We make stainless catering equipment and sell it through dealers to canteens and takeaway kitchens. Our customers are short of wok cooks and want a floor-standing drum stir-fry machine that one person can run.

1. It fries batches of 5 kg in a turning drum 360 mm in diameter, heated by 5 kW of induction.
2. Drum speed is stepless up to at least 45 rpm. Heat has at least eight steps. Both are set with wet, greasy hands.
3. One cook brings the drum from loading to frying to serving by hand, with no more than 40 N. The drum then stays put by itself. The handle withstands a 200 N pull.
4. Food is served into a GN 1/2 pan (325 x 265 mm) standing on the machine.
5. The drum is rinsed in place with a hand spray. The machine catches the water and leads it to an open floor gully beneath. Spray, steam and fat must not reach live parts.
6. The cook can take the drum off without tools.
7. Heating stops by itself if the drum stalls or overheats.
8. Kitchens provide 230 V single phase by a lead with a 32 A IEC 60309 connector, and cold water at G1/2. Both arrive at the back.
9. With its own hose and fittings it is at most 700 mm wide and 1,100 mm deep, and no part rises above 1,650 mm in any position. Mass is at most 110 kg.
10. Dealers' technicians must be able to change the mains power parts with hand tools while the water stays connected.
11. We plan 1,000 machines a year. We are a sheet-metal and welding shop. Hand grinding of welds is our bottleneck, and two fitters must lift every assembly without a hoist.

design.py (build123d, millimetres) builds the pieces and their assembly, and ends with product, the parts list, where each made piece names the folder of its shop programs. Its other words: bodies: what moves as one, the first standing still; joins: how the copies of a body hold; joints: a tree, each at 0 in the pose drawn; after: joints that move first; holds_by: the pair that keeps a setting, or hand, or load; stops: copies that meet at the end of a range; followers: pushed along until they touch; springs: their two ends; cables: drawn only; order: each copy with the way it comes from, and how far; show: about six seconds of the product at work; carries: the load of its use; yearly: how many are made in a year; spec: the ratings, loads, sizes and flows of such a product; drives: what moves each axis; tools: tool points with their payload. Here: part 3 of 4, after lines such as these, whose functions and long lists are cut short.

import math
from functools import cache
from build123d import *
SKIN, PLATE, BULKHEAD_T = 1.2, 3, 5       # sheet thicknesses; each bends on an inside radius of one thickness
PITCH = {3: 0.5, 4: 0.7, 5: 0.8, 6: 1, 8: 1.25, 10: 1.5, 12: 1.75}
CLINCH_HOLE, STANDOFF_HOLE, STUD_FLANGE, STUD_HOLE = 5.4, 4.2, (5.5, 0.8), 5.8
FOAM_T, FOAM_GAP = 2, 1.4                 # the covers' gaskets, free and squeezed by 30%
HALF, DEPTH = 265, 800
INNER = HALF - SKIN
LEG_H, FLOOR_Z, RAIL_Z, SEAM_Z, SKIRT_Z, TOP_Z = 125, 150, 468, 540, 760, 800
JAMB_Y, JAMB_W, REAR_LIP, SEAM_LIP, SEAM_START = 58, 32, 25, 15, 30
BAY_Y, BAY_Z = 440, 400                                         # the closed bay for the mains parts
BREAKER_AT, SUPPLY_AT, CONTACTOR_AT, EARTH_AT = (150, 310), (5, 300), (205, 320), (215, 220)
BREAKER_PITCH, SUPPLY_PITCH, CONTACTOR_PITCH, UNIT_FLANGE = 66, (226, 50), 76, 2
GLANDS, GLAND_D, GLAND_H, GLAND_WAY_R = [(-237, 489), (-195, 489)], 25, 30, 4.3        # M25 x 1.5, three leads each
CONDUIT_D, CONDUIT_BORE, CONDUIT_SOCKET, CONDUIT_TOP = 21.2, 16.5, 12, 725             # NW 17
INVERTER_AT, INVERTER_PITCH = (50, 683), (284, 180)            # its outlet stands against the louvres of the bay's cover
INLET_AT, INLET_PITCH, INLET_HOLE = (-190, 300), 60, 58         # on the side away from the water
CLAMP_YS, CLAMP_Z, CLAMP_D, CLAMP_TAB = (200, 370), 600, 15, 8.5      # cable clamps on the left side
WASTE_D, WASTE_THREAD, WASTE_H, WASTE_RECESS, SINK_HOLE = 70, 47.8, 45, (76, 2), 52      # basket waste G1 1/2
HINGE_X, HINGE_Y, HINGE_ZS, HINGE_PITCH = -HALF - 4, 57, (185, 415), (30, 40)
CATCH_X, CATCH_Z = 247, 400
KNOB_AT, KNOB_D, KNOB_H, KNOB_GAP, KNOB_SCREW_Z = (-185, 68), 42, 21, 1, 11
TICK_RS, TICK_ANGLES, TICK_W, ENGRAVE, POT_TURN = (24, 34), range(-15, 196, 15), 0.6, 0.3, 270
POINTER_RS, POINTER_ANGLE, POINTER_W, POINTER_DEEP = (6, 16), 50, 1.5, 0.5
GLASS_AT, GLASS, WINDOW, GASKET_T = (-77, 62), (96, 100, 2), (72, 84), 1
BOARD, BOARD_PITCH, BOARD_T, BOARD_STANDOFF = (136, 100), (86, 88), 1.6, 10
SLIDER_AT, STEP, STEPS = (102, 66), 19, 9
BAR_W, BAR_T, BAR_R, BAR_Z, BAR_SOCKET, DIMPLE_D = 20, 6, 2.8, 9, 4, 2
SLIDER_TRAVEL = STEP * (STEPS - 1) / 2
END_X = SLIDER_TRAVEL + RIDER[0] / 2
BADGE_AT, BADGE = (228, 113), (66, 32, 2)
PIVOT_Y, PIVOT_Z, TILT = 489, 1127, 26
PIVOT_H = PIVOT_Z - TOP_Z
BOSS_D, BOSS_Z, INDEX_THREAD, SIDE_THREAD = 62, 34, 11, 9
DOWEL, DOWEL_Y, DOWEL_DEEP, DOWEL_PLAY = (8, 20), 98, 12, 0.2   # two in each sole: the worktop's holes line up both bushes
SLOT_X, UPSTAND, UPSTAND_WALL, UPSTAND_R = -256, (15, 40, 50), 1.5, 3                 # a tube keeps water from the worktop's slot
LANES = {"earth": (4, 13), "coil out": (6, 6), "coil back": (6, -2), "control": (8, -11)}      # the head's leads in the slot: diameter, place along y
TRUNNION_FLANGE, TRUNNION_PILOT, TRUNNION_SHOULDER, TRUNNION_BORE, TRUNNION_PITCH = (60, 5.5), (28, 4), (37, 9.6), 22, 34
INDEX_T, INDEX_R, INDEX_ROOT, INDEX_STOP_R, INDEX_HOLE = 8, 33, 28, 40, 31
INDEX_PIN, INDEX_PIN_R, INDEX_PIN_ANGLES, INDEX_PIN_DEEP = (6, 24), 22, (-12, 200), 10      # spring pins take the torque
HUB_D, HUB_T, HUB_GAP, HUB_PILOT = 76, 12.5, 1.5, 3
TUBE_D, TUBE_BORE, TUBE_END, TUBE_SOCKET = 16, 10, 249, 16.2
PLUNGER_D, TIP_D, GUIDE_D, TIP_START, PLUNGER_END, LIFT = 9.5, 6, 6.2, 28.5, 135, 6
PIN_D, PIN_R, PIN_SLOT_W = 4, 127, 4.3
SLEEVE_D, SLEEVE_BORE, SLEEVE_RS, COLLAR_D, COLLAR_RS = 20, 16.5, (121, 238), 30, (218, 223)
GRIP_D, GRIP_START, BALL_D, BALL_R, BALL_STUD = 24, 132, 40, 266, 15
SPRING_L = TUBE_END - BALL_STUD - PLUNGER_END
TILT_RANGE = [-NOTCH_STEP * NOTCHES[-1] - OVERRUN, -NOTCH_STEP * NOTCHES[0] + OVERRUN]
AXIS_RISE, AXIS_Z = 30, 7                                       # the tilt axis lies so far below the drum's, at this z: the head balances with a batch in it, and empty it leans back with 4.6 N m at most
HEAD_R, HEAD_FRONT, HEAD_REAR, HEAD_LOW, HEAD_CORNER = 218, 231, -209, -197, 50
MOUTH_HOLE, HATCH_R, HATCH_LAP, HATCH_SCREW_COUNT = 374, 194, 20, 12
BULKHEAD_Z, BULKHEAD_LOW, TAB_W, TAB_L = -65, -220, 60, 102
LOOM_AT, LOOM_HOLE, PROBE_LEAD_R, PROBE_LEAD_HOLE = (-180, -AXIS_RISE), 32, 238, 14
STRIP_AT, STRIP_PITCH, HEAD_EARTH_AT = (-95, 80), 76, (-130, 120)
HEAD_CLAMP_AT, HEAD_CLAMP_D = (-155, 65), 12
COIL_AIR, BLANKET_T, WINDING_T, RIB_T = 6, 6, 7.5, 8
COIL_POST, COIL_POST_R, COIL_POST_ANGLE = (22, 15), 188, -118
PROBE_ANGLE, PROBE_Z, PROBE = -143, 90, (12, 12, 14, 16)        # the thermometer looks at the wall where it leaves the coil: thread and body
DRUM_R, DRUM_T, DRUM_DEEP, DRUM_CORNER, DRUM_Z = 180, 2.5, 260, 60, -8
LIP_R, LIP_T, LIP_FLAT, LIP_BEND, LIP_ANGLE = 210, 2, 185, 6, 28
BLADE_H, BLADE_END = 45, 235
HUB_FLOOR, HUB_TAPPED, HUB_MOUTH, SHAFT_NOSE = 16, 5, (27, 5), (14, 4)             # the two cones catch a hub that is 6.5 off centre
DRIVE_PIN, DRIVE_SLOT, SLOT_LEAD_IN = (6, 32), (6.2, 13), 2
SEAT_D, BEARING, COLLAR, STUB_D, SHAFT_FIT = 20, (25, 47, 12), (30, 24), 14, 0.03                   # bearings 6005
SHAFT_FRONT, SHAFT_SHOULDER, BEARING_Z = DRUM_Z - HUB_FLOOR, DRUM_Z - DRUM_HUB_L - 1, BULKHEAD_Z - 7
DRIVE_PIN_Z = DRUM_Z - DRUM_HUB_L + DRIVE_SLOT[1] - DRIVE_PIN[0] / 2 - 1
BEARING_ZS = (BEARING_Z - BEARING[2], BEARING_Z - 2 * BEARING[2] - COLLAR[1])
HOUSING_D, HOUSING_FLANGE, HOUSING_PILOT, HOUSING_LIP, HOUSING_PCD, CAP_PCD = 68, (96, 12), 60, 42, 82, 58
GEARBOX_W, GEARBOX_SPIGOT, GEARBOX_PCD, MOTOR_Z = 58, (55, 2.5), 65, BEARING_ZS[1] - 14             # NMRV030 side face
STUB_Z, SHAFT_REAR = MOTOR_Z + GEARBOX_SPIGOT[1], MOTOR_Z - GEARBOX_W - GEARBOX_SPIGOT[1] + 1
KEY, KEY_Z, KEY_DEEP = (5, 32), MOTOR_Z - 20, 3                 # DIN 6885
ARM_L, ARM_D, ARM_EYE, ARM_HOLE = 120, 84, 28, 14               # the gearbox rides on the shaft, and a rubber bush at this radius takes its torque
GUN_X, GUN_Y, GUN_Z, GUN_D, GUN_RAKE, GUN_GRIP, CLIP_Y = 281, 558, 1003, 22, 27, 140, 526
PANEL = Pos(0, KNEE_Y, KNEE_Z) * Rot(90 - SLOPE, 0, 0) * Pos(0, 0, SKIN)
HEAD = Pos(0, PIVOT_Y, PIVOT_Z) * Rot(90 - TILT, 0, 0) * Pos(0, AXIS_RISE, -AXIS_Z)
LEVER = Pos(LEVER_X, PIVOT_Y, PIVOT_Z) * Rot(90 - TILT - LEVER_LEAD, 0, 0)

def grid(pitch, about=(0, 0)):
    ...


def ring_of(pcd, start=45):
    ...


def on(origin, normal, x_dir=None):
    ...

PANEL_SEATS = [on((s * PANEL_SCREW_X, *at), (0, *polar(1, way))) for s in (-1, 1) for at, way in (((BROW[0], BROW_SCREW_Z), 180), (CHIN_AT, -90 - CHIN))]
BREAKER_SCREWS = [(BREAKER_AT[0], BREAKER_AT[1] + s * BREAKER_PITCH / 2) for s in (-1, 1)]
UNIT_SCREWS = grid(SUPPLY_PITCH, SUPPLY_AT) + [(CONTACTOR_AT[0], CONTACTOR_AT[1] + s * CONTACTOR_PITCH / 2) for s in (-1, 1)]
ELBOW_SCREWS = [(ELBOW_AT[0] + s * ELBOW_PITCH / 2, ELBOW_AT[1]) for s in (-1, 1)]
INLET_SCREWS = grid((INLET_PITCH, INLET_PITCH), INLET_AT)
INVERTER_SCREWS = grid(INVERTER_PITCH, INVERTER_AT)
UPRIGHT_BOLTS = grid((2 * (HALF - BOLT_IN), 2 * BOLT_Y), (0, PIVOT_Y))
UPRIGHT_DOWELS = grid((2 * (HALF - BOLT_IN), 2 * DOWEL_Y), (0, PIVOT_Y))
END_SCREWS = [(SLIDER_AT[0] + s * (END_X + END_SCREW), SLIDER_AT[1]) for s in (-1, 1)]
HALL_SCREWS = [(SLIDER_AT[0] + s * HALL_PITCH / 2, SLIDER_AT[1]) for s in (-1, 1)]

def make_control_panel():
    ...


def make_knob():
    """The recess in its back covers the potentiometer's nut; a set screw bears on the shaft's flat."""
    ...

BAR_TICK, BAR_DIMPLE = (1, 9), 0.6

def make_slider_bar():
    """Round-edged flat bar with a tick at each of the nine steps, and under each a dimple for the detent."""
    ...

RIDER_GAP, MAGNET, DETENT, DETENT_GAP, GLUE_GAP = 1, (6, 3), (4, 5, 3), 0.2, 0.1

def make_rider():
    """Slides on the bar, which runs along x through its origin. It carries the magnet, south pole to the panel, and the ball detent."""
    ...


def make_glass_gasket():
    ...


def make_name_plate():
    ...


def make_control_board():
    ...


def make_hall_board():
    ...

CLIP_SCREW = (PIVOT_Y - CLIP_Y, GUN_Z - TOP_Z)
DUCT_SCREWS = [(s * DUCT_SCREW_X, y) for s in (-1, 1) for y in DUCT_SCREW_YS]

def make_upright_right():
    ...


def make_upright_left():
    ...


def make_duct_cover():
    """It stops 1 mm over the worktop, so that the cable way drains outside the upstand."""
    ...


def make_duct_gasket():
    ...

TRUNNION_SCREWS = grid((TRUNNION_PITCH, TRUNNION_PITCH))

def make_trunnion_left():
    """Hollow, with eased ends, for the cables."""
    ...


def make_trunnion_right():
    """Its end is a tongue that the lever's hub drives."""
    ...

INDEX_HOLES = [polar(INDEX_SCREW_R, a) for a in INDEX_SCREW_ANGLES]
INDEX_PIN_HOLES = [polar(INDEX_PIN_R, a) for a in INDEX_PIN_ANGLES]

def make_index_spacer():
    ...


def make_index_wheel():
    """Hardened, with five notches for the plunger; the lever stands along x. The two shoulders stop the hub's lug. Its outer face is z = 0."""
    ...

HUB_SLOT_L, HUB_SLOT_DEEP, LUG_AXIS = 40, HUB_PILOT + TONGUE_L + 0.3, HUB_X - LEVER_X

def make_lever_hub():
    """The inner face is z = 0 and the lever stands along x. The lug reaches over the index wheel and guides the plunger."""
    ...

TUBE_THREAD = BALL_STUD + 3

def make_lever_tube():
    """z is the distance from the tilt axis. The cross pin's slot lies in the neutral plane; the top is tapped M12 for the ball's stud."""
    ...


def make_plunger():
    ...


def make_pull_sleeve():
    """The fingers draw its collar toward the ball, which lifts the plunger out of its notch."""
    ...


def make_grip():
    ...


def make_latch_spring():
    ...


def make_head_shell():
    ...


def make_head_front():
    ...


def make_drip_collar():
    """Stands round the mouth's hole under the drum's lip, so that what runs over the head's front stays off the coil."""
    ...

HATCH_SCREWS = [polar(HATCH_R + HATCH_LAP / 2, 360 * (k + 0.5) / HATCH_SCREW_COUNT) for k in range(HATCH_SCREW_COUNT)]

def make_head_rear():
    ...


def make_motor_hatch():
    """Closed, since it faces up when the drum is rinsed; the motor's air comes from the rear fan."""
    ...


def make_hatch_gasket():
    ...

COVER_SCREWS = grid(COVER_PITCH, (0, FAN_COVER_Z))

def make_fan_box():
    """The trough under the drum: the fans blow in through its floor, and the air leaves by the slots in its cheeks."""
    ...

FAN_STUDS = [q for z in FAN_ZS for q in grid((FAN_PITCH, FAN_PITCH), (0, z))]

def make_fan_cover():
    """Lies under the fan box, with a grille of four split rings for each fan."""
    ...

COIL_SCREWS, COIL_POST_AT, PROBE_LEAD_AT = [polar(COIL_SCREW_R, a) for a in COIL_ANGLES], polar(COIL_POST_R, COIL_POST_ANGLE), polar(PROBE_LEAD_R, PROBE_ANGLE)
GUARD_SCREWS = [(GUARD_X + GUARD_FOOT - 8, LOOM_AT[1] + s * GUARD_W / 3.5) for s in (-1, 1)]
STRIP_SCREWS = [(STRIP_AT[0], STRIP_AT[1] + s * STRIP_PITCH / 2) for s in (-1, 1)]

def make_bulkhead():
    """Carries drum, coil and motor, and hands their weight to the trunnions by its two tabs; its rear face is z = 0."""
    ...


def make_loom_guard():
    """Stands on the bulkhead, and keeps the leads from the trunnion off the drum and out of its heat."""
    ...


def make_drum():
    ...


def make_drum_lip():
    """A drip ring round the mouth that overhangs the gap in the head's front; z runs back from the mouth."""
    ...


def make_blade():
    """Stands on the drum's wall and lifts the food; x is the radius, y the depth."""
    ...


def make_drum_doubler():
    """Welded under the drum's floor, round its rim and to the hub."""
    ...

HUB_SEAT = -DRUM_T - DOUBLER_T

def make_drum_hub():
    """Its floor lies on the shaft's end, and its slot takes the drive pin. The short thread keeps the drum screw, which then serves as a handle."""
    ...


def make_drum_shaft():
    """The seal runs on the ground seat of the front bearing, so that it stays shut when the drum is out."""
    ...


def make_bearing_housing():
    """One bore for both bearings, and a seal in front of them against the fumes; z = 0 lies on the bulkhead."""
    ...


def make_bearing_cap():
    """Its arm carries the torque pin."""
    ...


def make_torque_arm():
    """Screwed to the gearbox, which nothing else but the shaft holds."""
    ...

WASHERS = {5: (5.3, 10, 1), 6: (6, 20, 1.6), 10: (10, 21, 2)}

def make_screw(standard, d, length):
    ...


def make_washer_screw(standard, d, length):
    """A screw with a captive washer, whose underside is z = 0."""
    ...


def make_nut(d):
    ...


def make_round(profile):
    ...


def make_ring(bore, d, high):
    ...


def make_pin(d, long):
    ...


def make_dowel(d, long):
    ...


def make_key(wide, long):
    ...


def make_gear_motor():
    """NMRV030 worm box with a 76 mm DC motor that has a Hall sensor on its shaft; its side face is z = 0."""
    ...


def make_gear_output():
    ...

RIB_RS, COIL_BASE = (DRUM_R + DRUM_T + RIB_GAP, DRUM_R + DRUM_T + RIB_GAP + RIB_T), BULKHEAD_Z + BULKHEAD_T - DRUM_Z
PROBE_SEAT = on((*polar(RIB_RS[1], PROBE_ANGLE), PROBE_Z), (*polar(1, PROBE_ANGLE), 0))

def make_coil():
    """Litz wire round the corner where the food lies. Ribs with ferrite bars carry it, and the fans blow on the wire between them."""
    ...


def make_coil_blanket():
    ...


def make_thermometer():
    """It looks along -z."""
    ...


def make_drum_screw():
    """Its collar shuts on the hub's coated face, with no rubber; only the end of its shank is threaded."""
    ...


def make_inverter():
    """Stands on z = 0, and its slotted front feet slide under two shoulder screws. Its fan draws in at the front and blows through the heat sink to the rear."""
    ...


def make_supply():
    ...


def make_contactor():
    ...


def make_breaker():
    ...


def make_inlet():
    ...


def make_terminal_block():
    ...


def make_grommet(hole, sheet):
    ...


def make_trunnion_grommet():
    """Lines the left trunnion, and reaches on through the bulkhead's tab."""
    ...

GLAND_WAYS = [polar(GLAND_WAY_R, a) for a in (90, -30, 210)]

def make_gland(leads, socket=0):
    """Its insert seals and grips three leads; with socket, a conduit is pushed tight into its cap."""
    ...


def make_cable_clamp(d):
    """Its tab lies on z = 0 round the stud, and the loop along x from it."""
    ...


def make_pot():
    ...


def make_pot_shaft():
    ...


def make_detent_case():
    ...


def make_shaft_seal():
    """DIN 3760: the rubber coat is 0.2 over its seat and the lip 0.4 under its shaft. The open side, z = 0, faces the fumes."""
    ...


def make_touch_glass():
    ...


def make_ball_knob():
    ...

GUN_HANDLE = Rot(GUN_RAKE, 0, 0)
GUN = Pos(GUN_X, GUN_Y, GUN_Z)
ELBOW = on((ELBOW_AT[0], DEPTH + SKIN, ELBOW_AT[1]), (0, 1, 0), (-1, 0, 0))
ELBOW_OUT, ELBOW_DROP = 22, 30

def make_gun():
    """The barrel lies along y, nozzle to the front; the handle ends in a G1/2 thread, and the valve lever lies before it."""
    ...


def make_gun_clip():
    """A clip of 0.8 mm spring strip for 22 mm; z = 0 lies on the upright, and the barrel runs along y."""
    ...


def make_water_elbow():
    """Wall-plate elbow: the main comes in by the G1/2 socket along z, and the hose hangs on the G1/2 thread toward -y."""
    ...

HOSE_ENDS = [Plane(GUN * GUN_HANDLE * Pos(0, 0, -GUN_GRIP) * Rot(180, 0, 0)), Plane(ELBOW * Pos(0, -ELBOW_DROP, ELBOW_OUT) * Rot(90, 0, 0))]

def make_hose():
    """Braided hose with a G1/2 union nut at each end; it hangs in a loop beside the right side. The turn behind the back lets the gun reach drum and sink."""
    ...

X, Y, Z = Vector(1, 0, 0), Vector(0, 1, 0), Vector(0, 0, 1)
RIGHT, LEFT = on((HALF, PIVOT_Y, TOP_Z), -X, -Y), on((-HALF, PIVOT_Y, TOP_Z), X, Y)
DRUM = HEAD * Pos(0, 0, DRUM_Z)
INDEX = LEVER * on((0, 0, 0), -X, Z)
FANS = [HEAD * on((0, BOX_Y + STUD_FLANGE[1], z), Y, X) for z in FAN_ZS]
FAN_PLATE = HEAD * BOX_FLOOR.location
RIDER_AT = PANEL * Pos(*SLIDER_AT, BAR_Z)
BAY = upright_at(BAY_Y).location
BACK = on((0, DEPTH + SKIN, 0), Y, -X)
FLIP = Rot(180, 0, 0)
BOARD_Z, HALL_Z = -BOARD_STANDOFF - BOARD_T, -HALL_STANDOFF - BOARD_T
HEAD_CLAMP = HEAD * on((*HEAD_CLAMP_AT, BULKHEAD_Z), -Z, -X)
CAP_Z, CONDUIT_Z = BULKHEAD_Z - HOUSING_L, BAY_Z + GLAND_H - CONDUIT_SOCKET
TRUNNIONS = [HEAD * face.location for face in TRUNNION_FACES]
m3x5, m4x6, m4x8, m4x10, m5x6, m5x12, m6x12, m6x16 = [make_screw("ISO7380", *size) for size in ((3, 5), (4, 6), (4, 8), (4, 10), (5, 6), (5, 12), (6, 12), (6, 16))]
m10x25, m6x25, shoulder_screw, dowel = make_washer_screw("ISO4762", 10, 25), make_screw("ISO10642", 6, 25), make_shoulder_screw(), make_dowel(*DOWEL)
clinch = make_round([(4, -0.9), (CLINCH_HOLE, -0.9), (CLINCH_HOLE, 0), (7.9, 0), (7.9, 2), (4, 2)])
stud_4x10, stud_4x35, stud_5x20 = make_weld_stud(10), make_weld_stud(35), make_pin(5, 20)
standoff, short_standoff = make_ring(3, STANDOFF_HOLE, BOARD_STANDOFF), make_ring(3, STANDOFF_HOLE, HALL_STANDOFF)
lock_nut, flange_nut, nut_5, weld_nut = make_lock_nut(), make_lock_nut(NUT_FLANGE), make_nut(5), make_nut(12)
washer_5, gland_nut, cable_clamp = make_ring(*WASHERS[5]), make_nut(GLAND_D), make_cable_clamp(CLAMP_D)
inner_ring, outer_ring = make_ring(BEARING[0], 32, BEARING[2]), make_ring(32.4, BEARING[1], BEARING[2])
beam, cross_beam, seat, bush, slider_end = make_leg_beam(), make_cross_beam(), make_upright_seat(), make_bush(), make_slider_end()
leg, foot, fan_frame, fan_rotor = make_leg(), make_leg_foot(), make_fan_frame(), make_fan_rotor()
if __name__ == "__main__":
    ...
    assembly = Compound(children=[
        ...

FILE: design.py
        on((CATCH_X, JAMB_Y + SKIN, CATCH_Z), Y) * lock_nut,  # Magnet nut-1
        Pos(*INVERTER_AT, FLOOR_Z) * make_inverter(),  # Inverter-1
        *[on((x, y, FLOOR_Z - SKIN), -Z) * clinch for x, y in INVERTER_SCREWS],  # Inverter nut
        *[Pos(x, y, FLOOR_Z) * shoulder_screw for x, y in INVERTER_SCREWS[::2]],  # Inverter stud
        *[Pos(x, y, FLOOR_Z + UNIT_FLANGE) * m4x6 for x, y in INVERTER_SCREWS[1::2]],  # Inverter screw
        BAY * Pos(*SUPPLY_AT, -SKIN) * make_supply(),  # Power supply-1
        BAY * Pos(*CONTACTOR_AT, -SKIN) * make_contactor(),  # Contactor-1
        *[BAY * Pos(*q) * clinch for q in UNIT_SCREWS],  # Supply nut
        *[BAY * Pos(*q, -SKIN - UNIT_FLANGE) * FLIP * m4x6 for q in UNIT_SCREWS],  # Supply screw
        BAY * Pos(*BREAKER_AT, -SKIN) * make_breaker(),  # Breaker-1
        *[BAY * Pos(*q) * m4x8 for q in BREAKER_SCREWS],  # Breaker screw
        BAY * Pos(*EARTH_AT) * FLIP * stud_5x20,  # Earth stud-1
        BAY * Pos(*EARTH_AT, -SKIN) * FLIP * washer_5,  # Earth washer-1
        BAY * Pos(*EARTH_AT, -SKIN - 1) * FLIP * nut_5,  # Earth nut-1
        Pos(*GLANDS[0], BAY_Z) * make_gland((4, 6, 6), CONDUIT_SOCKET),  # Conduit gland-1
        Pos(*GLANDS[1], BAY_Z) * make_gland((5, 5, 6)),  # Bay gland-1
        *[Pos(x, y, BAY_Z - SKIN) * FLIP * gland_nut for x, y in GLANDS],  # Gland nut
        Pos(*GLANDS[0], CONDUIT_Z) * make_ring(CONDUIT_BORE, CONDUIT_D, CONDUIT_TOP - CONDUIT_Z),  # Conduit-1
        BACK * Pos(-INLET_AT[0], INLET_AT[1]) * make_inlet(),  # Mains inlet-1
        ELBOW * make_water_elbow(),  # Water elbow-1
        *[on((x, DEPTH, z), -Y) * clinch for x, z in INLET_SCREWS + ELBOW_SCREWS],  # Fitting nut
        *[BACK * Pos(-x, z, 4) * m4x8 for x, z in INLET_SCREWS + ELBOW_SCREWS],  # Fitting screw
        Pos(0, 0, 0) * make_control_panel(),  # Control panel-1
        *[place * Pos(0, 0, SKIN) * m4x6 for place in PANEL_SEATS],  # Panel screw
        *[place * Pos(0, 0, -SKIN) * FLIP * clinch for place in PANEL_SEATS],  # Panel nut
        PANEL * Pos(*KNOB_AT, -SKIN) * make_pot(),  # Potentiometer-1
        PANEL * Pos(*KNOB_AT, -SKIN) * make_pot_shaft(),  # Potentiometer shaft-1
        PANEL * Pos(*KNOB_AT) * make_nut(10),  # Potentiometer nut-1
        PANEL * Pos(*KNOB_AT, KNOB_GAP) * make_knob(),  # Knob-1
        PANEL * Pos(*KNOB_AT, KNOB_GAP) * on((0, -11.5, KNOB_SCREW_Z), -Y) * make_round([(0, -10), (4, -10), (4, 0), (2, 0), (2, -2), (0, -2)]),  # Knob set screw-1
        PANEL * Pos(*GLASS_AT) * make_glass_gasket(),  # Glass gasket-1
        PANEL * Pos(*GLASS_AT, GASKET_T) * make_touch_glass(),  # Touch glass-1
        *[PANEL * Pos(*q) * FLIP * standoff for q in grid(BOARD_PITCH, GLASS_AT)],  # Board standoff
        *[PANEL * Pos(*q) * FLIP * short_standoff for q in HALL_SCREWS],  # Hall standoff
        PANEL * Pos(*GLASS_AT, BOARD_Z) * make_control_board(),  # Control board-1
        PANEL * Pos(*SLIDER_AT, HALL_Z) * make_hall_board(),  # Hall board-1
        *[PANEL * Pos(*q, BOARD_Z) * FLIP * m3x5 for q in grid(BOARD_PITCH, GLASS_AT)],  # Board screw
        *[PANEL * Pos(*q, HALL_Z) * FLIP * m3x5 for q in HALL_SCREWS],  # Hall screw
        RIDER_AT * make_slider_bar(),  # Slider bar-1
        *[PANEL * Pos(SLIDER_AT[0] + s * END_X, SLIDER_AT[1]) * Rot(0, 0, 90 - 90 * s) * slider_end for s in (-1, 1)],  # Slider end
        *[PANEL * Pos(*q, -SKIN) * FLIP * m4x8 for q in END_SCREWS],  # Slider screw
        RIDER_AT * make_rider(),  # Rider-1
        RIDER_AT * Pos(0, 0, RIDER_GAP - BAR_Z) * make_round([(0, 0), (MAGNET[0], 0), MAGNET, (0, MAGNET[1])]),  # Rider magnet-1
        RIDER_AT * on((0, -BAR_W / 2 - DETENT_GAP - DETENT[1], 0), Y) * make_detent_case(),  # Detent case-1
        RIDER_AT * Pos(0, BAR_DIMPLE - BAR_W / 2 - DETENT[2] / 2 / math.cos(math.atan(2 * BAR_DIMPLE / DIMPLE_D))) * Sphere(DETENT[2] / 2),  # Detent ball-1
        PANEL * Pos(*BADGE_AT) * make_name_plate(),  # Name plate-1
        RIGHT * make_upright_right(),  # Upright right-1
        LEFT * make_upright_left(),  # Upright left-1
        *[place * Pos(0, PIVOT_H, BOSS_Z) * bush for place in (LEFT, RIGHT)],  # Bush
        *[Pos(x, y, TOP_Z + DOWEL_DEEP - DOWEL[1]) * dowel for x, y in UPRIGHT_DOWELS],  # Upright dowel

        *[on((x, y, TOP_Z - SKIN - PLATE), -Z) * m10x25 for x, y in UPRIGHT_BOLTS],  # Upright bolt
        LEFT * make_duct_gasket(),  # Duct gasket-1
        LEFT * Pos(0, 0, -FOAM_GAP) * make_duct_cover(),  # Duct cover-1
        *[LEFT * Pos(*q, -FOAM_GAP - SKIN) * FLIP * m4x10 for q in DUCT_SCREWS],  # Duct screw
        INDEX * Pos(0, 0, INDEX_T / 2) * make_index_spacer(),  # Index spacer-1
        INDEX * Pos(0, 0, -INDEX_T / 2) * make_index_wheel(),  # Index wheel-1
        *[INDEX * Pos(*q, 0.08 - INDEX_T / 2) * FLIP * m6x25 for q in INDEX_HOLES],  # Index screw
        *[INDEX * Pos(*q, -INDEX_T / 2) * make_pin(*INDEX_PIN) for q in INDEX_PIN_HOLES],  # Index pin
        INDEX * Pos(0, 0, -LUG_AXIS) * make_lever_hub(),  # Lever hub-1
        INDEX * Pos(0, 0, -LUG_AXIS - HUB_T) * FLIP * make_screw("ISO4762", 6, 20),  # Hub screw-1
        LEVER * make_lever_tube(),  # Lever tube-1
        LEVER * make_plunger(),  # Plunger-1
        LEVER * make_pull_sleeve(),  # Pull sleeve-1
        LEVER * on((-SLEEVE_D / 2, 0, PIN_R), X) * make_pin(PIN_D, SLEEVE_D),  # Cross pin-1
        LEVER * make_grip(),  # Grip-1
        LEVER * Pos(0, 0, PLUNGER_END) * make_latch_spring(),  # Latch spring-1
        LEVER * Pos(0, 0, TUBE_END + BALL_STUD) * make_round([(0, 0), (12, 0), (12, -2 * BALL_STUD), (0, -2 * BALL_STUD)]),  # Ball stud-1
        LEVER * Pos(0, 0, BALL_R) * make_ball_knob(),  # Ball knob-1
        HEAD * make_head_shell(),  # Head shell-1
        HEAD * make_head_front(),  # Head front-1
        HEAD * Pos(0, 0, HEAD_FRONT) * make_drip_collar(),  # Drip collar-1
        HEAD * make_head_rear(),  # Head rear-1
        HEAD * make_fan_box(),  # Fan box-1
        HEAD * Pos(0, 0, BULKHEAD_Z) * make_bulkhead(),  # Bulkhead-1
        TRUNNIONS[0] * make_trunnion_left(),  # Trunnion left-1
        TRUNNIONS[1] * make_trunnion_right(),  # Trunnion right-1
        TRUNNIONS[0] * make_trunnion_grommet(),  # Trunnion grommet-1
        *[place * Pos(*q, TRUNNION_FLANGE[1]) * m5x12 for place in TRUNNIONS for q in TRUNNION_SCREWS],  # Trunnion screw
        HEAD * Pos(0, 0, HEAD_REAR) * make_hatch_gasket(),  # Hatch gasket-1
        HEAD * Pos(0, 0, HEAD_REAR - FOAM_GAP) * make_motor_hatch(),  # Motor hatch-1
        *[HEAD * Pos(*q, HEAD_REAR + SKIN) * clinch for q in HATCH_SCREWS],  # Hatch nut
        *[HEAD * Pos(*q, HEAD_REAR - FOAM_GAP - SKIN) * FLIP * m4x8 for q in HATCH_SCREWS],  # Hatch screw
        FAN_PLATE * make_fan_cover(),  # Fan cover-1
        *[FAN_PLATE * Pos(*q) * FLIP * stud_4x35 for q in FAN_STUDS],  # Fan stud
        *[FAN_PLATE * Pos(*q, -25 - STUD_FLANGE[1]) * FLIP * lock_nut for q in FAN_STUDS],  # Fan nut
        *[FAN_PLATE * Pos(*q, SKIN) * m4x6 for q in COVER_SCREWS],  # Cover screw
        *[FAN_PLATE * Pos(*q, -SKIN) * FLIP * clinch for q in COVER_SCREWS],  # Cover nut
        *[place * fan_frame for place in FANS],  # Fan frame
        *[place * fan_rotor for place in FANS],  # Fan rotor
        DRUM * make_coil(),  # Induction coil-1
        DRUM * make_coil_blanket(),  # Coil blanket-1
        DRUM * PROBE_SEAT * make_thermometer(),  # Drum thermometer-1
        *[HEAD * Pos(*q, BULKHEAD_Z) * FLIP * m6x16 for q in COIL_SCREWS],  # Coil screw
        HEAD * Pos(*LOOM_AT, BULKHEAD_Z + BULKHEAD_T) * make_grommet(LOOM_HOLE, BULKHEAD_T),  # Head grommet-1
        HEAD * Pos(*PROBE_LEAD_AT, BULKHEAD_Z + BULKHEAD_T) * make_grommet(PROBE_LEAD_HOLE, BULKHEAD_T),  # Probe grommet-1
        HEAD * make_loom_guard(),  # Loom guard-1
        *[HEAD * Pos(*q, BULKHEAD_Z + BULKHEAD_T + SKIN) * m4x6 for q in GUARD_SCREWS],  # Guard screw
        HEAD_CLAMP * make_cable_clamp(HEAD_CLAMP_D),  # Head clamp-1
        HEAD_CLAMP * Pos(0, 0, 3) * m4x8,  # Head clamp screw-1
        HEAD * Pos(*STRIP_AT, BULKHEAD_Z) * make_terminal_block(),  # Terminal block-1
        *[HEAD * Pos(*q, BULKHEAD_Z - 4) * FLIP * m4x8 for q in STRIP_SCREWS],  # Strip screw
        HEAD * Pos(*HEAD_EARTH_AT, BULKHEAD_Z) * FLIP * washer_5,  # Head earth washer-1
        HEAD * Pos(*HEAD_EARTH_AT, BULKHEAD_Z - 1) * FLIP * m5x6,  # Head earth screw-1
        HEAD * Pos(0, 0, BULKHEAD_Z) * make_bearing_housing(),  # Bearing housing-1
        *[HEAD * Pos(*q, BULKHEAD_Z + BULKHEAD_T) * m6x16 for q in ring_of(HOUSING_PCD)],  # Housing screw
        HEAD * Pos(0, 0, BULKHEAD_Z + BULKHEAD_T) * make_shaft_seal(),  # Shaft seal-1
        *[HEAD * Pos(0, 0, z) * inner_ring for z in BEARING_ZS],  # Bearing inner ring
        *[HEAD * Pos(0, 0, z) * outer_ring for z in BEARING_ZS],  # Bearing outer ring
        HEAD * Pos(0, 0, CAP_Z - PLATE) * make_bearing_cap(),  # Bearing cap-1
        HEAD * Pos(0, -ARM_L, CAP_Z) * FLIP * dowel,  # Torque pin-1
        *[HEAD * Pos(*q, CAP_Z - PLATE) * FLIP * m4x10 for q in ring_of(CAP_PCD)],  # Cap screw
        HEAD * make_drum_shaft(),  # Drum shaft-1
        HEAD * on((-DRIVE_PIN[1] / 2, 0, DRIVE_PIN_Z), X) * make_dowel(*DRIVE_PIN),  # Drive pin-1
        HEAD * Pos(STUB_D / 2 - KEY_DEEP, 0, KEY_Z) * make_key(*KEY),  # Motor key-1
        HEAD * Pos(0, 0, MOTOR_Z) * make_torque_arm(),  # Torque arm-1
        HEAD * Pos(0, -ARM_L, MOTOR_Z + PLATE) * make_grommet(ARM_HOLE, PLATE),  # Torque bush-1
        HEAD * Pos(0, 0, MOTOR_Z) * Rot(0, 0, 180) * make_gear_motor(),  # Gear motor-1
        HEAD * Pos(0, 0, MOTOR_Z) * make_gear_output(),  # Gear motor output-1
        *[HEAD * Pos(*q, MOTOR_Z + PLATE) * m6x12 for q in ring_of(GEARBOX_PCD)],  # Motor screw
        HEAD * Pos(0, 0, SHAFT_REAR - 1) * FLIP * make_washer_screw("ISO7380", 6, 12),  # Shaft screw-1
        DRUM * make_drum(),  # Drum-1
        DRUM * Pos(0, 0, DRUM_DEEP - LIP_T) * FLIP * make_drum_lip(),  # Drum lip-1
        DRUM * on((PLATE / 2, 0, 0), -X, -Y) * make_blade(),  # Blade-1
        DRUM * make_drum_hub(),  # Drum hub-1
        DRUM * Pos(0, 0, HUB_SEAT) * make_drum_doubler(),  # Drum doubler-1
        DRUM * make_drum_screw(),  # Drum screw-1
        RIGHT * Pos(*CLIP_SCREW) * on((0, 0, 0), -Z, Y) * make_gun_clip(),  # Gun clip-1
        RIGHT * Pos(*CLIP_SCREW, -0.8) * FLIP * m4x8,  # Clip screw-1
        GUN * make_gun(),  # Rinsing gun-1
        Pos(0, 0, 0) * make_hose(),  # Hose-1
    ])


# ======== Description
def made(name, material="stainless steel 304", finish="stainless steel", **more):
    return {name: {"folder": name.lower().replace(" ", "_"), "material": material, "finish": finish, **more}}


def standard(designation, *names):
    return {name: {"bought": designation, "finish": "stainless steel"} for name in names}


def clinched(designation, *names):
    """A clinch fastener must be harder than its sheet: these are the hardened kind, made for stainless sheet to 90 HRB."""
    return {name: {**piece, "material": "hardened stainless steel 17-4PH"} for name, piece in standard(designation, *names).items()}


def unit(name, designation, finish, material, grams, **more):
    return {name: {"bought": designation, "finish": finish, "material": material, "grams": grams, **more}}


def thread(d, start, end, male=False, pitch=None):
    return {"male": male, "d": d, "pitch": pitch or PITCH[d], "from": list(start), "to": list(end)}


def threads(d, points, z0, z1):
    return [thread(d, (*q, z0), (*q, z1)) for q in points]


def each(name, count, first=1):
    return [f"{name}-{k}" for k in range(first, first + count)]


def spot(place, *point):
    return list((place * Pos(*point)).position)


def heading(place, *way):
    return list(Vector(spot(place, *way)) - place.position)


def put(names, way=None, travel=30, **more):
    step = {"put": [names] if isinstance(names, str) else names, **more}
    return {**step, "from": list(way), "travel": travel} if way is not None else step


def group(name, *steps):
    return {"group": name, "steps": list(steps)}


def lead(d, colour, *corners):
    """A cable through corners (body, point), each rounded to a little over three diameters."""
    points = [Vector(*p) for _, p in corners]
    ways = [(b - a).normalized() for a, b in zip(points, points[1:])]
    through = [[corners[0][0], list(points[0]), list(ways[0])]]
    for (body, _), p, before, after in zip(corners[1:], points[1:], ways, ways[1:]):
        back = 3.3 * d * math.tan(math.radians(before.get_angle(after)) / 2)
        through += [[body, list(p - before * back), list(before)], [body, list(p + after * back), list(after)]] if back > 1 else [[body, list(p), list(after)]]
    return {"d": d, "finish": f"{colour} rubber", "through": through + [[corners[-1][0], list(points[-1]), list(ways[-1])]]}


def fixed(*points, place=Location()):
    return [("cabinet", spot(place, *p)) for p in points]


def in_head(*points):
    return [("head", spot(HEAD, *p)) for p in points]


def from_board(socket, dx, dz):
    """From the control board, in a loop that lets the panel come off, then along the left side dx and dz off the middle of the clamps."""
    side = [(-INNER + CLAMP_D / 2 + 1.5 + dx, y, CLAMP_Z + dz) for y in (CLAMP_YS[0] - 45, CLAMP_YS[1] + 35)]
    return [*fixed((*SOCKETS[socket], 0), (*SOCKETS[socket], -100), place=BOARD_BACK), *fixed((-170 + 2 * dx, 110 + 2 * dz, 460 + 2 * dz), *side)]


def through_gland(gland, way, *heights):
    return fixed(*[(GLANDS[gland][0] + GLAND_WAYS[way][0], GLANDS[gland][1] + GLAND_WAYS[way][1], z) for z in heights])


def through_trunnion(lane, dy, dz, loop_z):
    """Up the left upright in its lane, then through the trunnion dy and dz off the axis, and back through the bulkhead's grommet into a loop."""
    turn, along = -HALF + (4.5 if dz > 0 else 11.5), PIVOT_Y + LANES[lane][1]
    _, y, z = (HEAD.inverse() * Pos(0, PIVOT_Y + dy, PIVOT_Z + dz)).position
    x = LOOM_AT[0] + z - AXIS_Z
    return [*fixed((SLOT_X, along, TOP_Z - 20), (SLOT_X, along, 900), (turn, PIVOT_Y + dy, 1050), (turn, PIVOT_Y + dy, PIVOT_Z + dz)), *in_head((x, y, z), (x, y, loop_z))]


def through_head_clamp(dx, loop_z, to_y):
    x, z = HEAD_CLAMP_AT[0] - HEAD_CLAMP_D / 2 - CLAMP_TAB + dx, BULKHEAD_Z - HEAD_CLAMP_D / 2 - 1.5
    return in_head((x, HEAD_CLAMP_AT[1] - 34, loop_z), (x, HEAD_CLAMP_AT[1] - 34, z), (x, to_y, z))


def from_strip(dx, dy, z):
    return in_head((STRIP_AT[0] + dx, STRIP_AT[1] + dy, BULKHEAD_Z - 16), (STRIP_AT[0] + dx, STRIP_AT[1] + dy, z))


STAINLESS_PIECES = ["Floor", "Leg beam", "Lower side right", "Lower side left", "Upper side right", "Upper side left", "Rail", "Bay wall", "Back", "Bay cover", "Worktop", "Cable upstand", "Tray", "Sink",
                    "Drain pipe", "Upright seat", "Cross beam", "Door", "Handle", "Control panel", "Duct cover", "Index spacer", "Lever hub", "Drip collar", "Pull sleeve", "Head shell", "Head front",
                    "Head rear", "Fan box", "Fan cover", "Motor hatch", "Loom guard", "Trunnion left", "Bearing cap", "Torque arm", "Slider bar", "Bulkhead", "Trunnion right", "Drum shaft"]
G_WASTE, M25 = dict(d=WASTE_THREAD, pitch=2.309), dict(d=GLAND_D, pitch=1.5)      # G1 1/2, ISO 228
COIL_UNIT = "saddle induction coil 5000 W for a 360 mm drum, litz wire on a ribbed former, with ceramic-fibre blanket, thermistor, thermal cut-out and potted tails"
G_HALF = dict(d=20.96, pitch=1.814)                             # G1/2, ISO 228
LEG_UNIT, HINGE_UNIT, POT_UNIT = "adjustable stainless equipment leg 125 mm, M12", "butt hinge 60 x 48, stainless, holes on 30 x 40", "potentiometer 10 k linear, 6 mm flatted shaft, M10 bush, with end stops"
MOTOR_UNIT, FAN_UNIT, DETENT_UNIT = "DC gear motor 24 V 90 W 3000 rpm with Hall pulse sensor and NMRV030 worm gearbox 60:1", "brushless motor with axial fan 120 x 25, 24 V 5 W, intake over the struts, with plug", "smooth spring ball plunger 4 x 5"
MOUTHWARD, HEAD_UP, OUTWARD, PANEL_UP, ALONG_LEVER = [Vector(heading(*a)) for a in ((HEAD, 0, 0, 1), (HEAD, 0, 1, 0), (PANEL, 0, 0, 1), (PANEL, 0, 1, 0), (LEVER, 0, 0, 1))]
BOARD_BACK = PANEL * Pos(*GLASS_AT, BOARD_Z)
SOCKETS = {"supply": (-39, -27), "head": (6, -36), "inverter": (36, -34), "contactor": (56, -34), "knob": (-57, 20), "slider": (57, 12), "touch": (22, 42)}      # on the control board
HALL_SOCKET = (-57, -7)
COIL_END, INVERTER_TOP, COIL_TERMINALS_X, MAINS_TERMINALS_X = BULKHEAD_Z + BULKHEAD_T - COIL_POST[1], FLOOR_Z + 145, INVERTER_AT[0] - 90, INVERTER_AT[0] + 90
UNITS_Y, MOTOR_AXIS_Z = BAY_Y + SKIN + 60, MOTOR_Z - GEARBOX_W / 2
STEEL, ALUMINIUM = "stainless steel 304", "aluminium 6061-T6"

product = {
    "name": "Automatic drum stir-fry machine, 360 mm, 5 kW induction",
    "yearly": 1000,
    "pieces": {
        **{name: piece for title in STAINLESS_PIECES for name, piece in made(title).items()},
        **made("Lever tube", threads=threads(12, [(0, 0)], TUBE_END, TUBE_END - TUBE_THREAD)),
        **made("Door liner", "stainless steel 430"), **made("Index wheel", "stainless steel 420"), **made("Plunger", "stainless steel 420"),
        **made("Upright right", "aluminium A356", "#c4c6c8 paint"), **made("Upright left", "aluminium A356", "#c4c6c8 paint"),
        **made("Knob", ALUMINIUM, "aluminium"), **made("Slider end", ALUMINIUM, "aluminium"), **made("Rider", ALUMINIUM, "aluminium"), **made("Bearing housing", ALUMINIUM, "aluminium"),
        **made("Bush", "phosphor bronze", "phosphor bronze"), **made("Grip", "rubber EPDM", "black rubber"), **made("Latch spring"),
        **{name: piece for title in ("Glass gasket", "Bay gasket", "Duct gasket", "Hatch gasket") for name, piece in made(title, "foam", "black foam").items()}, **made("Name plate", "acrylic", "black plastic"),
        **made("Control board", "FR4", "black plastic"), **made("Hall board", "FR4", "green plastic"),
        **made("Drum", "steel DC01", "#38383a paint"), **made("Drum lip", "steel DC01", "#38383a paint"),
        **made("Blade", "mild steel S235", "#38383a paint"), **made("Drum doubler", "mild steel S235", "#38383a paint"), **made("Drum hub", STEEL, "#38383a paint"),
        **standard("ISO7380 M3x5", "Board screw", "Hall screw"), **standard("ISO7380 M4x6", "Supply screw", "Back screw", "Inverter screw", "Hinge screw", "Panel screw", "Cover screw", "Guard screw"),
        **standard("ISO7380 M4x8", "Handle screw", "Breaker screw", "Slider screw", "Strip screw", "Clip screw", "Fitting screw", "Hatch screw", "Bay screw", "Head clamp screw"),
        **standard("ISO7380 M4x10", "Cap screw", "Duct screw"), **standard("ISO7380 M5x6", "Head earth screw"), **standard("ISO7380 M5x12", "Trunnion screw"),
        **standard("ISO7380 M6x12", "Motor screw"), **standard("ISO7380 M6x16", "Coil screw", "Housing screw"),
        **standard("ISO4762 M6x20", "Hub screw"), **standard("ISO10642 M6x25", "Index screw"), **standard("ISO2338 8x20", "Upright dowel", "Torque pin"), **standard("ISO2338 6x32", "Drive pin"),
        **standard("ISO4026 M4x10", "Knob set screw"), **standard("ROD M12x30", "Ball stud"), **standard("ISO4035 M10x0.75", "Potentiometer nut"),
        **standard("ISO10511 M4", "Magnet nut", "Fan nut"), **standard("ISO4032 M5", "Earth nut"),
        **clinched("CLINCH M4", "Back nut", "Inverter nut", "Fitting nut", "Hatch nut", "Hinge nut", "Bay nut", "Supply nut", "Panel nut", "Cover nut"),
        **clinched("STANDOFF M3x10", "Board standoff"), **clinched("STANDOFF M3x4", "Hall standoff"),
        **clinched("STUD M5x20", "Earth stud"), **standard("MAGNET 6x3", "Rider magnet"),
        **standard("BEARING 6005", "Bearing inner ring", "Bearing outer ring"),
        **{name: piece for title, long in (("Clamp stud", 10), ("Fan stud", 35)) for name, piece in
           unit(title, f"weld stud ISO 13918 PT M4 x {long}", "stainless steel", STEEL, long / 10, threads=[thread(4, (0, 0, 1), (0, 0, long), True)]).items()},
        **unit("Clamp nut", "flange nut M4 with nylon insert", "stainless steel", STEEL, 1.3, threads=threads(4, [(0, 0)], 0, 4.2)),
        **unit("Inverter stud", "shoulder screw M4, shoulder 6 x 2.2", "stainless steel", STEEL, 2.5, threads=[thread(4, (0, 0, 0), (0, 0, -5), True)]),
        **unit("Shaft screw", "button head screw M6 x 12 with captive washer 20 x 1.6", "stainless steel", STEEL, 7, threads=[thread(6, (0, 0, 0), (0, 0, WASHERS[6][2] - 12), True)]),
        **unit("Drum screw", "captive T-handle screw M8 x 26, all stainless, polished", "stainless steel", STEEL, 120, threads=[thread(8, (0, 0, -HUB_FLOOR), (0, 0, -HUB_FLOOR - 10), True)]),
        **{name: piece for title in ("Earth washer", "Head earth washer") for name, piece in unit(title, "toothed lock washer DIN 6798 A 5.3", "stainless steel", STEEL, 0.4).items()},
        **unit("Upright bolt", "socket cap screw M10 x 25 with captive lock washer 21 x 2", "stainless steel", STEEL, 32, threads=[thread(10, (0, 0, 0), (0, 0, WASHERS[10][2] - 25), True)]),
        **unit("Cross pin", "slotted spring pin ISO 8752 4 x 20", "stainless steel", "stainless spring steel 301", 1.3), **unit("Index pin", "slotted spring pin ISO 8752 6 x 24", "stainless steel", "stainless spring steel 301", 3.4),
        **unit("Waste", "basket waste G1 1/2 with sealed 70 mm flange, for 40 mm pipe", "stainless steel", STEEL, 190, threads=[thread(start=(0, 0, -2), end=(0, 0, -WASTE_H), male=True, **G_WASTE)]),
        **unit("Waste seal", "flat seal for a waste G1 1/2, 66 x 48 x 2", "black rubber", "rubber NBR", 4), **unit("Strainer", "strainer basket 54 mm with knob", "stainless steel", STEEL, 27),
        **unit("Waste nut", "flanged back nut G1 1/2", "stainless steel", STEEL, 90, threads=[thread(start=(0, 0, 0), end=(0, 0, -12), **G_WASTE)]),
        **unit("Pipe nut", "compression nut G1 1/2 for 40 mm pipe", "light grey plastic", "PP", 16, threads=[thread(start=(0, 0, 0), end=(0, 0, 14), **G_WASTE)]),
        **unit("Conduit gland", "cable gland M25 IP68 with three-hole insert, strain relief and push-in entry for NW 17 conduit", "black plastic", "PA6 V0", 22, threads=[thread(start=(0, 0, 0), end=(0, 0, -9), male=True, **M25)]),
        **unit("Bay gland", "cable gland M25 IP68 with three-hole insert and strain relief", "black plastic", "PA6 V0", 22, threads=[thread(start=(0, 0, 0), end=(0, 0, -9), male=True, **M25)]),
        **unit("Gland nut", "gland lock nut M25 x 1.5", "black plastic", "PA6 V0", 3, threads=[thread(start=(0, 0, 0), end=(0, 0, 5), **M25)]),
        **unit("Conduit", "corrugated conduit NW 17", "black plastic", "PA6 V0", 20), **unit("Roof seal", "self-adhesive EPDM foam strip 12 x 3", "black foam", "foam", 4),
        **unit("Head clamp", "cushioned loop clamp for 12 mm", "stainless steel", STEEL, 5), **unit("Torque bush", "rubber grommet for a 14 mm hole, 8 mm bore", "black rubber", "rubber NBR", 1.5),
        **unit("Cable clamp", "nylon loop clamp for 15 mm", "black plastic", "PA6 V0", 1.2), **unit("Slot grommet", "split cable seal, four-hole grommet for a 12 x 37 opening", "black rubber", "rubber EPDM", 7),
        **unit("Drain grommet", "rubber grommet for a 46 mm hole", "black rubber", "rubber EPDM", 4), **unit("Cone ring", "taper seal for 40 mm waste pipe", "black rubber", "rubber NBR", 2),
        **unit("Shaft seal", "radial shaft seal DIN 3760 A 25 x 47 x 7", "black rubber", "rubber FKM", 9),
        **unit("Weld nut", "weld nut DIN 929 M12", "stainless steel", STEEL, 15, threads=threads(12, [(0, 0)], 0, 10)),
        **unit("Leg", LEG_UNIT, "stainless steel", STEEL, 330, threads=[thread(12, (0, 0, 0), (0, 0, 16), True)]), **unit("Leg foot", LEG_UNIT, "#77787a paint", STEEL, 110),
        **unit("Hinge fixed leaf", HINGE_UNIT, "stainless steel", STEEL, 35), **unit("Hinge door leaf", HINGE_UNIT, "stainless steel", STEEL, 25),
        **unit("Door magnet", "pot magnet 20 x 6 with M4 stud, 40 N", "nickel", "steel", 15, threads=[thread(4, (0, 0, 0), (0, 0, -8), True)]),
        **unit("Motor key", "parallel key DIN 6885 A 5x5x32", "steel", "steel C45", 6),
        **unit("Inverter", "half-bridge induction inverter 230 V 5000 W in a closed case, with fan, fuse and thermal cut-out", "aluminium", "aluminium", 5500),
        **unit("Power supply", "enclosed power supply 230 V to 24 V 8.8 A 200 W, fused, with terminal cover and mounting flanges", "aluminium", "aluminium", 700),
        **unit("Contactor", "two-pole contactor 230 V 32 A, coil 24 V 4 W, finger-safe", "light grey plastic", "PA6 V0", 260),
        **unit("Breaker", "two-pole main switch and leakage circuit breaker 230 V 32 A 30 mA, panel mount", "light grey plastic", "PA6 V0", 230, threads=threads(4, [(0, s * BREAKER_PITCH / 2) for s in (-1, 1)], 0, -8)),
        **unit("Mains inlet", "panel inlet IEC 60309 230 V 32 A 2P+E", "blue plastic", "PA6 V0", 170),
        **unit("Terminal block", "covered terminal block with keyed plugs, 12 ways, 24 V 15 A", "black plastic", "brass", 60),
        **unit("Probe grommet", "silicone grommet for a 14 mm hole", "black rubber", "silicone", 1.5), **unit("Head grommet", "silicone grommet for a 32 mm hole", "black rubber", "silicone", 5),
        **unit("Trunnion grommet", "silicone sleeve grommet for a 22 mm hole, 36 long", "black rubber", "silicone", 3),
        **unit("Potentiometer", POT_UNIT, "steel", "steel", 25, threads=[thread(10, (0, 0, 0), (0, 0, 6.9), True, 0.75)]), **unit("Potentiometer shaft", POT_UNIT, "steel", "steel", 6),
        **unit("Touch glass", "capacitive touch glass 96 x 100 x 2, printed black behind, 15 keys, I2C, 5 V, with a run line of its own for the stop key, lead and plug", "black paint", "glass", 50),
        **unit("Detent case", DETENT_UNIT, "stainless steel", STEEL, 0.3), **unit("Detent ball", DETENT_UNIT, "stainless steel", STEEL, 0.1),
        **unit("Ball knob", "ball knob DIN 319 E, 40 mm, M12 bush", "#d8141c plastic", "bakelite", 55, threads=threads(12, [(0, 0)], TUBE_END - BALL_R, TUBE_END - BALL_R + TUBE_THREAD)),
        **unit("Gear motor", MOTOR_UNIT, "grey paint", "aluminium", 3000, threads=threads(6, ring_of(GEARBOX_PCD), 0, -11)), **unit("Gear motor output", MOTOR_UNIT, "steel", "steel", 320),
        **unit("Fan frame", FAN_UNIT, "black plastic", "PBT-GF30 V0", 120), **unit("Fan rotor", FAN_UNIT, "black plastic", "PBT-GF30 V0", 60),
        **unit("Induction coil", COIL_UNIT, "copper", "copper", 2300, threads=[*threads(6, COIL_SCREWS, COIL_BASE, COIL_BASE + 12), thread(12, spot(PROBE_SEAT, 0, 0, 0), spot(PROBE_SEAT, 0, 0, -RIB_T), pitch=1)]),
        **unit("Coil blanket", COIL_UNIT, "white paint", "ceramic fibre", 80),
        **unit("Drum thermometer", "infrared temperature sensor M12, 24 V, 0 to 5 V for 0 to 500 C, head for 180 C", "stainless steel", STEEL, 30, threads=[thread(12, (0, 0, 0), (0, 0, -PROBE[1]), True, 1)]),
        **unit("Rinsing gun", "rinsing gun G1/2 with lever valve", "chrome", "brass", 380, threads=[thread(start=spot(GUN_HANDLE, 0, 0, -127), end=spot(GUN_HANDLE, 0, 0, -GUN_GRIP), male=True, **G_HALF)]),
        **unit("Gun clip", "stainless spring clip for 22 mm", "stainless steel", "stainless spring steel 301", 6, flexible=True),
        **unit("Water elbow", "wall-plate elbow G1/2", "chrome", "brass", 160, threads=[thread(start=(0, -16, ELBOW_OUT), end=(0, -ELBOW_DROP, ELBOW_OUT), male=True, **G_HALF), thread(start=(0, 0, 50), end=(0, 0, 37), **G_HALF)]),
        **unit("Hose", "stainless braided hose 1.5 m, G1/2 union nuts with washers, 10 bar", "stainless steel", "rubber EPDM", 270, flexible=True,
               threads=[thread(start=p.origin, end=p.origin - p.z_dir * 10, **G_HALF) for p in HOSE_ENDS]),
    },
    "bodies": {
        "cabinet": ["Floor-1"],
        "head": [*[f"{name}-1" for name in ("Head shell", "Head front", "Drip collar", "Head rear", "Fan box", "Bulkhead", "Trunnion left", "Trunnion grommet", "Trunnion right", "Motor hatch", "Hatch gasket", "Fan cover",
                                            "Induction coil", "Coil blanket", "Drum thermometer", "Head grommet", "Probe grommet", "Loom guard", "Head clamp", "Head clamp screw", "Terminal block", "Head earth washer",
                                            "Head earth screw", "Bearing housing", "Shaft seal", "Bearing cap", "Torque pin", "Torque bush", "Torque arm", "Gear motor", "Lever hub", "Hub screw", "Lever tube",
                                            "Latch spring", "Ball stud", "Ball knob")],
                 *each("Trunnion screw", 8), *each("Hatch nut", HATCH_SCREW_COUNT), *each("Hatch screw", HATCH_SCREW_COUNT), *each("Fan stud", 8), *each("Fan nut", 8), *each("Cover screw", 4), *each("Cover nut", 4),
                 *each("Fan frame", 2), *each("Coil screw", 4), *each("Strip screw", 2), *each("Guard screw", 2), *each("Housing screw", 4), *each("Bearing outer ring", 2), *each("Cap screw", 4), *each("Motor screw", 4)],
        "drum": ["Drum-1", "Drum lip-1", "Blade-1", "Drum doubler-1", "Drum hub-1", "Drum screw-1", "Drum shaft-1", "Drive pin-1", "Motor key-1", "Gear motor output-1", "Shaft screw-1", *each("Bearing inner ring", 2)],
        "latch": ["Plunger-1", "Cross pin-1", "Pull sleeve-1", "Grip-1"],
        "front fan": ["Fan rotor-1"], "rear fan": ["Fan rotor-2"],
        "door": ["Door-1", "Door liner-1", "Handle-1", *each("Handle screw", 2), *each("Hinge door leaf", 2), *each("Hinge nut", 4, 5), *each("Hinge screw", 4, 5)],
        "knob": ["Knob-1", "Knob set screw-1", "Potentiometer shaft-1"],
        "rider": ["Rider-1", "Rider magnet-1", "Detent case-1"], "detent": ["Detent ball-1"],
    },
    # Welds: TIG on seams and corners (309L filler between the drum and its stainless hub), spot welds on laps, capacitor discharge on studs
    # The bend reliefs of worktop, tray and door are welded shut and ground flush; they are drawn open, as they leave the brake
    # The uprights' soles, with their bolts and dowels, are bedded in food-grade silicone; it is not drawn
    "joins": [
        *[[a, b, "weld"] for a, others in {
            "Floor-1": [*each("Leg beam", 2), "Bay wall-1", "Lower side right-1", "Lower side left-1"], "Leg beam-1": each("Weld nut", 2), "Leg beam-2": each("Weld nut", 2, 3),
            "Lower side right-1": ["Rail-1", "Bay wall-1", "Upper side right-1"], "Lower side left-1": ["Rail-1", "Bay wall-1", "Upper side left-1"],
            "Worktop-1": ["Upper side right-1", "Upper side left-1", "Tray-1", "Cable upstand-1", *each("Upright seat", 2)], "Sink-1": ["Tray-1"],
            "Door-1": ["Door liner-1"], "Head shell-1": ["Bulkhead-1", "Fan box-1", "Head front-1", "Head rear-1"], "Fan box-1": ["Head front-1", "Head rear-1"],
            "Upright seat-1": ["Upper side left-1", *each("Cross beam", 2)], "Upright seat-2": ["Upper side right-1", *each("Cross beam", 2)], "Tray-1": each("Cross beam", 2),
            "Fan cover-1": each("Fan stud", 8), "Drum-1": ["Drum lip-1", "Blade-1", "Drum doubler-1", "Drum hub-1"], "Drum doubler-1": ["Drum hub-1"], "Bearing cap-1": ["Torque pin-1"],
            "Lever hub-1": ["Lever tube-1"], "Head front-1": ["Drip collar-1"], "Upper side left-1": each("Clamp stud", 2)}.items() for b in others],
        *[[a, b, "press"] for a, others in {
            "Floor-1": each("Inverter nut", 4), "Lower side left-1": [*each("Back nut", 2), *each("Hinge nut", 4)], "Door-1": each("Hinge nut", 4, 5), "Lower side right-1": each("Back nut", 2, 5),
            "Upper side left-1": [*each("Back nut", 2, 3), *each("Panel nut", 2)], "Upper side right-1": [*each("Back nut", 2, 7), *each("Panel nut", 2, 3)],
            "Back-1": [*each("Fitting nut", 6), *each("Bay nut", 8)], "Bay wall-1": ["Earth stud-1", *each("Supply nut", 6)], "Head rear-1": each("Hatch nut", HATCH_SCREW_COUNT), "Fan box-1": each("Cover nut", 4),
            "Control panel-1": [*each("Board standoff", 4), *each("Hall standoff", 2)], "Cable upstand-1": ["Slot grommet-1"], "Conduit gland-1": ["Conduit-1"], "Cone ring-1": ["Waste-1", "Drain pipe-1"],
            "Upright left-1": ["Bush-1", *each("Upright dowel", 2)], "Upright right-1": ["Bush-2", *each("Index pin", 2), *each("Upright dowel", 2, 3)],
            "Drum shaft-1": ["Drive pin-1", *each("Bearing inner ring", 2)], "Bearing housing-1": [*each("Bearing outer ring", 2), "Shaft seal-1"],
            "Index wheel-1": each("Index pin", 2), "Cross pin-1": ["Plunger-1", "Pull sleeve-1"]}.items() for b in others],
        ["Glass gasket-1", "Control panel-1", "glue"], ["Touch glass-1", "Glass gasket-1", "glue"], ["Name plate-1", "Control panel-1", "glue"], ["Rider magnet-1", "Rider-1", "glue"], ["Detent case-1", "Rider-1", "glue"],
        ["Grip-1", "Pull sleeve-1", "glue"], ["Roof seal-1", "Bay wall-1", "glue"], ["Bay gasket-1", "Back-1", "glue"], ["Duct gasket-1", "Upright left-1", "glue"], ["Hatch gasket-1", "Head rear-1", "glue"],

        ["Strainer-1", "Waste-1", "rests"], ["Gun clip-1", "Rinsing gun-1", "snap"], ["Coil blanket-1", "Induction coil-1", "glue"],
    ],
    "joints": [
        {"name": "tilt", "type": "hinge", "on": "cabinet", "moves": "head", "at": [0, PIVOT_Y, PIVOT_Z], "axis": [1, 0, 0], "range": TILT_RANGE, "after": {"latch": LIFT}, "holds_by": ["Plunger-1", "Index wheel-1"]},
        {"name": "drum", "type": "hinge", "on": "head", "moves": "drum", "at": spot(HEAD, 0, 0, BEARING_Z), "axis": list(MOUTHWARD)},
        {"name": "latch", "type": "slide", "on": "head", "moves": "latch", "at": spot(LEVER, 0, 0, PIN_R), "axis": list(ALONG_LEVER), "range": [0, LIFT]},
        *[{"name": name, "type": "hinge", "on": "head", "moves": name, "at": spot(place, 0, 0, 12), "axis": list(HEAD_UP)} for name, place in zip(("front fan", "rear fan"), FANS)],
        {"name": "door", "type": "hinge", "on": "cabinet", "moves": "door", "at": [HINGE_X, HINGE_Y, HINGE_ZS[0]], "axis": [0, 0, -1], "range": [0, 178], "holds_by": ["Door magnet-1", "Door liner-1"]},
        {"name": "speed knob", "type": "hinge", "on": "cabinet", "moves": "knob", "at": spot(PANEL, *KNOB_AT, 0), "axis": list(OUTWARD), "range": [90 - POINTER_ANGLE + s * POT_TURN / 2 for s in (-1, 1)], "holds_by": ["Potentiometer shaft-1", "Potentiometer-1"]},
        {"name": "power slider", "type": "slide", "on": "cabinet", "moves": "rider", "at": spot(RIDER_AT, 0, 0, 0), "axis": [1, 0, 0], "range": [-SLIDER_TRAVEL, SLIDER_TRAVEL], "holds_by": ["Detent ball-1", "Slider bar-1"]},
        {"name": "detent", "type": "slide", "on": "rider", "moves": "detent", "at": spot(RIDER_AT, 0, -BAR_W / 2, 0), "axis": list(PANEL_UP), "range": [-0.55, 0]},
    ],
    "stops": [
        *[{"joint": "tilt", "at": end, "between": ["Lever hub-1", "Index wheel-1"]} for end in TILT_RANGE],
        {"joint": "latch", "at": 0, "between": ["Plunger-1", "Lever hub-1"]}, {"joint": "latch", "at": LIFT, "between": ["Cross pin-1", "Lever tube-1"]},
        {"joint": "door", "at": 0, "between": ["Door liner-1", "Door magnet-1"]},
        {"joint": "power slider", "at": -SLIDER_TRAVEL, "between": ["Rider-1", "Slider end-1"]}, {"joint": "power slider", "at": SLIDER_TRAVEL, "between": ["Rider-1", "Slider end-2"]},
    ],
    "followers": [{"joint": "detent", "between": ["Detent ball-1", "Slider bar-1"], "toward": 1}],
    "springs": [{"copy": "Latch spring-1", "from": ["head", spot(LEVER, 0, 0, PLUNGER_END + SPRING_L)], "to": ["latch", spot(LEVER, 0, 0, PLUNGER_END)]}],
    # Drum: 0.29 N m at 3000 rpm through 60:1 at 55% gives 9.5 N m at 50 rpm, and the board's limit of 7.5 A gives 15; the worm locks itself, so there is no brake
    "drives": [{"joint": "drum", "by": ["Gear motor-1", "Gear motor output-1"], "rated": 9.5, "peak": 15, "speed": 300, "brake": False},
               *[{"joint": name, "by": [f"Fan frame-{k}", f"Fan rotor-{k}"], "rated": 0.008, "peak": 0.015, "speed": 16800, "brake": False} for k, name in ((1, "front fan"), (2, "rear fan"))]],
    "tools": [{"on": "Drum-1", "at": spot(DRUM, 0, BLADE_H - DRUM_R, DRUM_DEEP / 3), "payload_kg": 5}],
    "carries": [{"on": ["Drum-1"], "newtons": 50}, {"on": ["Sink-1"], "newtons": 160}],
    # 230 V, 23 A: inlet > two-pole leakage breaker (the main switch) > 24 V supply, and contactor > inverter; earth > stud in the bay > inverter, supply, bulkhead
    # 20 to 25 kHz, 5 kW: inverter > the coil's two tails, through gland, conduit and left trunnion; the control board sets the step and enables it by the four-core lead
    # 24 V, 8.8 A: supply > control board > relay K1 > fuse F2 > screened nine-core lead > terminal block > drum motor (MOSFET Q1 with gate driver U5, 4.8 A, held to 7.5 A by shunt and comparator)
    # A jammed drum: Q1 and its diode bear the 7.5 A for a minute, and the controller turns the motor off after 2 s without pulses
    # 24 V, 0.17 A, from F2: the coil's cut-out > the contactor's coil, by the two-core lead (MOSFET Q3, which a drum that stands or passes 255 C turns off)
    # 24 V, 1.5 A, from fuse F1: both fans (MOSFET Q2, 0.4 A), drum thermometer and the motor's pulse sensor by the nine-core lead, and the coil of K1
    # 5 V, 0.15 A, made on the control board: display, touch glass, speed potentiometer, Hall board and the coil's thermistor
    # Stop: the glass's stop key, or the loss of its lead, drops K1, and with it motor and contactor; K1 stays off until the next start
    # The head's leads are fine-stranded, in silicone. They are gripped at the upstand and behind the bulkhead, 0.7 m apart, so the tilt twists them by 80 degrees a metre each way
    "cables": [
        lead(10, "black", *fixed((INLET_AT[0], DEPTH - 29, INLET_AT[1] + 8), (INLET_AT[0], 560, INLET_AT[1] + 8), (BREAKER_AT[0], 560, BREAKER_AT[1] + 28), (BREAKER_AT[0], UNITS_Y, BREAKER_AT[1] + 28))),
        lead(4, "green", *fixed((INLET_AT[0], DEPTH - 29, INLET_AT[1] - 12), (INLET_AT[0], 560, INLET_AT[1] - 12), (-120, 520, EARTH_AT[1]), (EARTH_AT[0], 520, EARTH_AT[1]), (EARTH_AT[0], BAY_Y + 20, EARTH_AT[1]))),
        *[lead(5, colour, *fixed(*[(x, y, CONTACTOR_AT[1] - 22) for x, y in ((BREAKER_AT[0] - s * 8, UNITS_Y), (BREAKER_AT[0] - s * 8, 532 + s * 8), (CONTACTOR_AT[0] + s * 8, 532 + s * 8), (CONTACTOR_AT[0] + s * 8, UNITS_Y))]))
          for s, colour in ((-1, "brown"), (1, "blue"))],
        lead(10, "black", *fixed((CONTACTOR_AT[0], UNITS_Y, CONTACTOR_AT[1] + 22), (CONTACTOR_AT[0], 600, CONTACTOR_AT[1] + 22), (MAINS_TERMINALS_X, 640, 370), (MAINS_TERMINALS_X, 640, INVERTER_TOP))),
        lead(6, "black", *fixed((BREAKER_AT[0] - 18, BAY_Y + 20, BREAKER_AT[1] - 10), (SUPPLY_AT[0] + 106, BAY_Y + 20, BREAKER_AT[1] - 10))),
        lead(4, "green", *fixed((EARTH_AT[0] - 2.5, BAY_Y + 10, EARTH_AT[1]), (170, BAY_Y + 10, EARTH_AT[1]), (140, BAY_Y + 15, 255), (SUPPLY_AT[0] + 106, BAY_Y + 15, 255))),
        lead(4, "green", *fixed((EARTH_AT[0], BAY_Y + 15, EARTH_AT[1] + 2.5), (EARTH_AT[0], BAY_Y + 15, 250), (EARTH_AT[0], 560, 250), (EARTH_AT[0], 620, 288), (MAINS_TERMINALS_X + 20, 620, 288))),
        lead(4, "green", *fixed((EARTH_AT[0], BAY_Y + 18, EARTH_AT[1] - 2.5), (EARTH_AT[0], BAY_Y + 18, 185), (-200, BAY_Y + 40, 185)), *through_gland(0, 0, 300, CONDUIT_TOP + 12),
             *through_trunnion("earth", 4.2, 5, -165), *through_head_clamp(-4, -165, HEAD_EARTH_AT[1]), *in_head((HEAD_EARTH_AT[0] - 5, HEAD_EARTH_AT[1], BULKHEAD_Z - 2))),
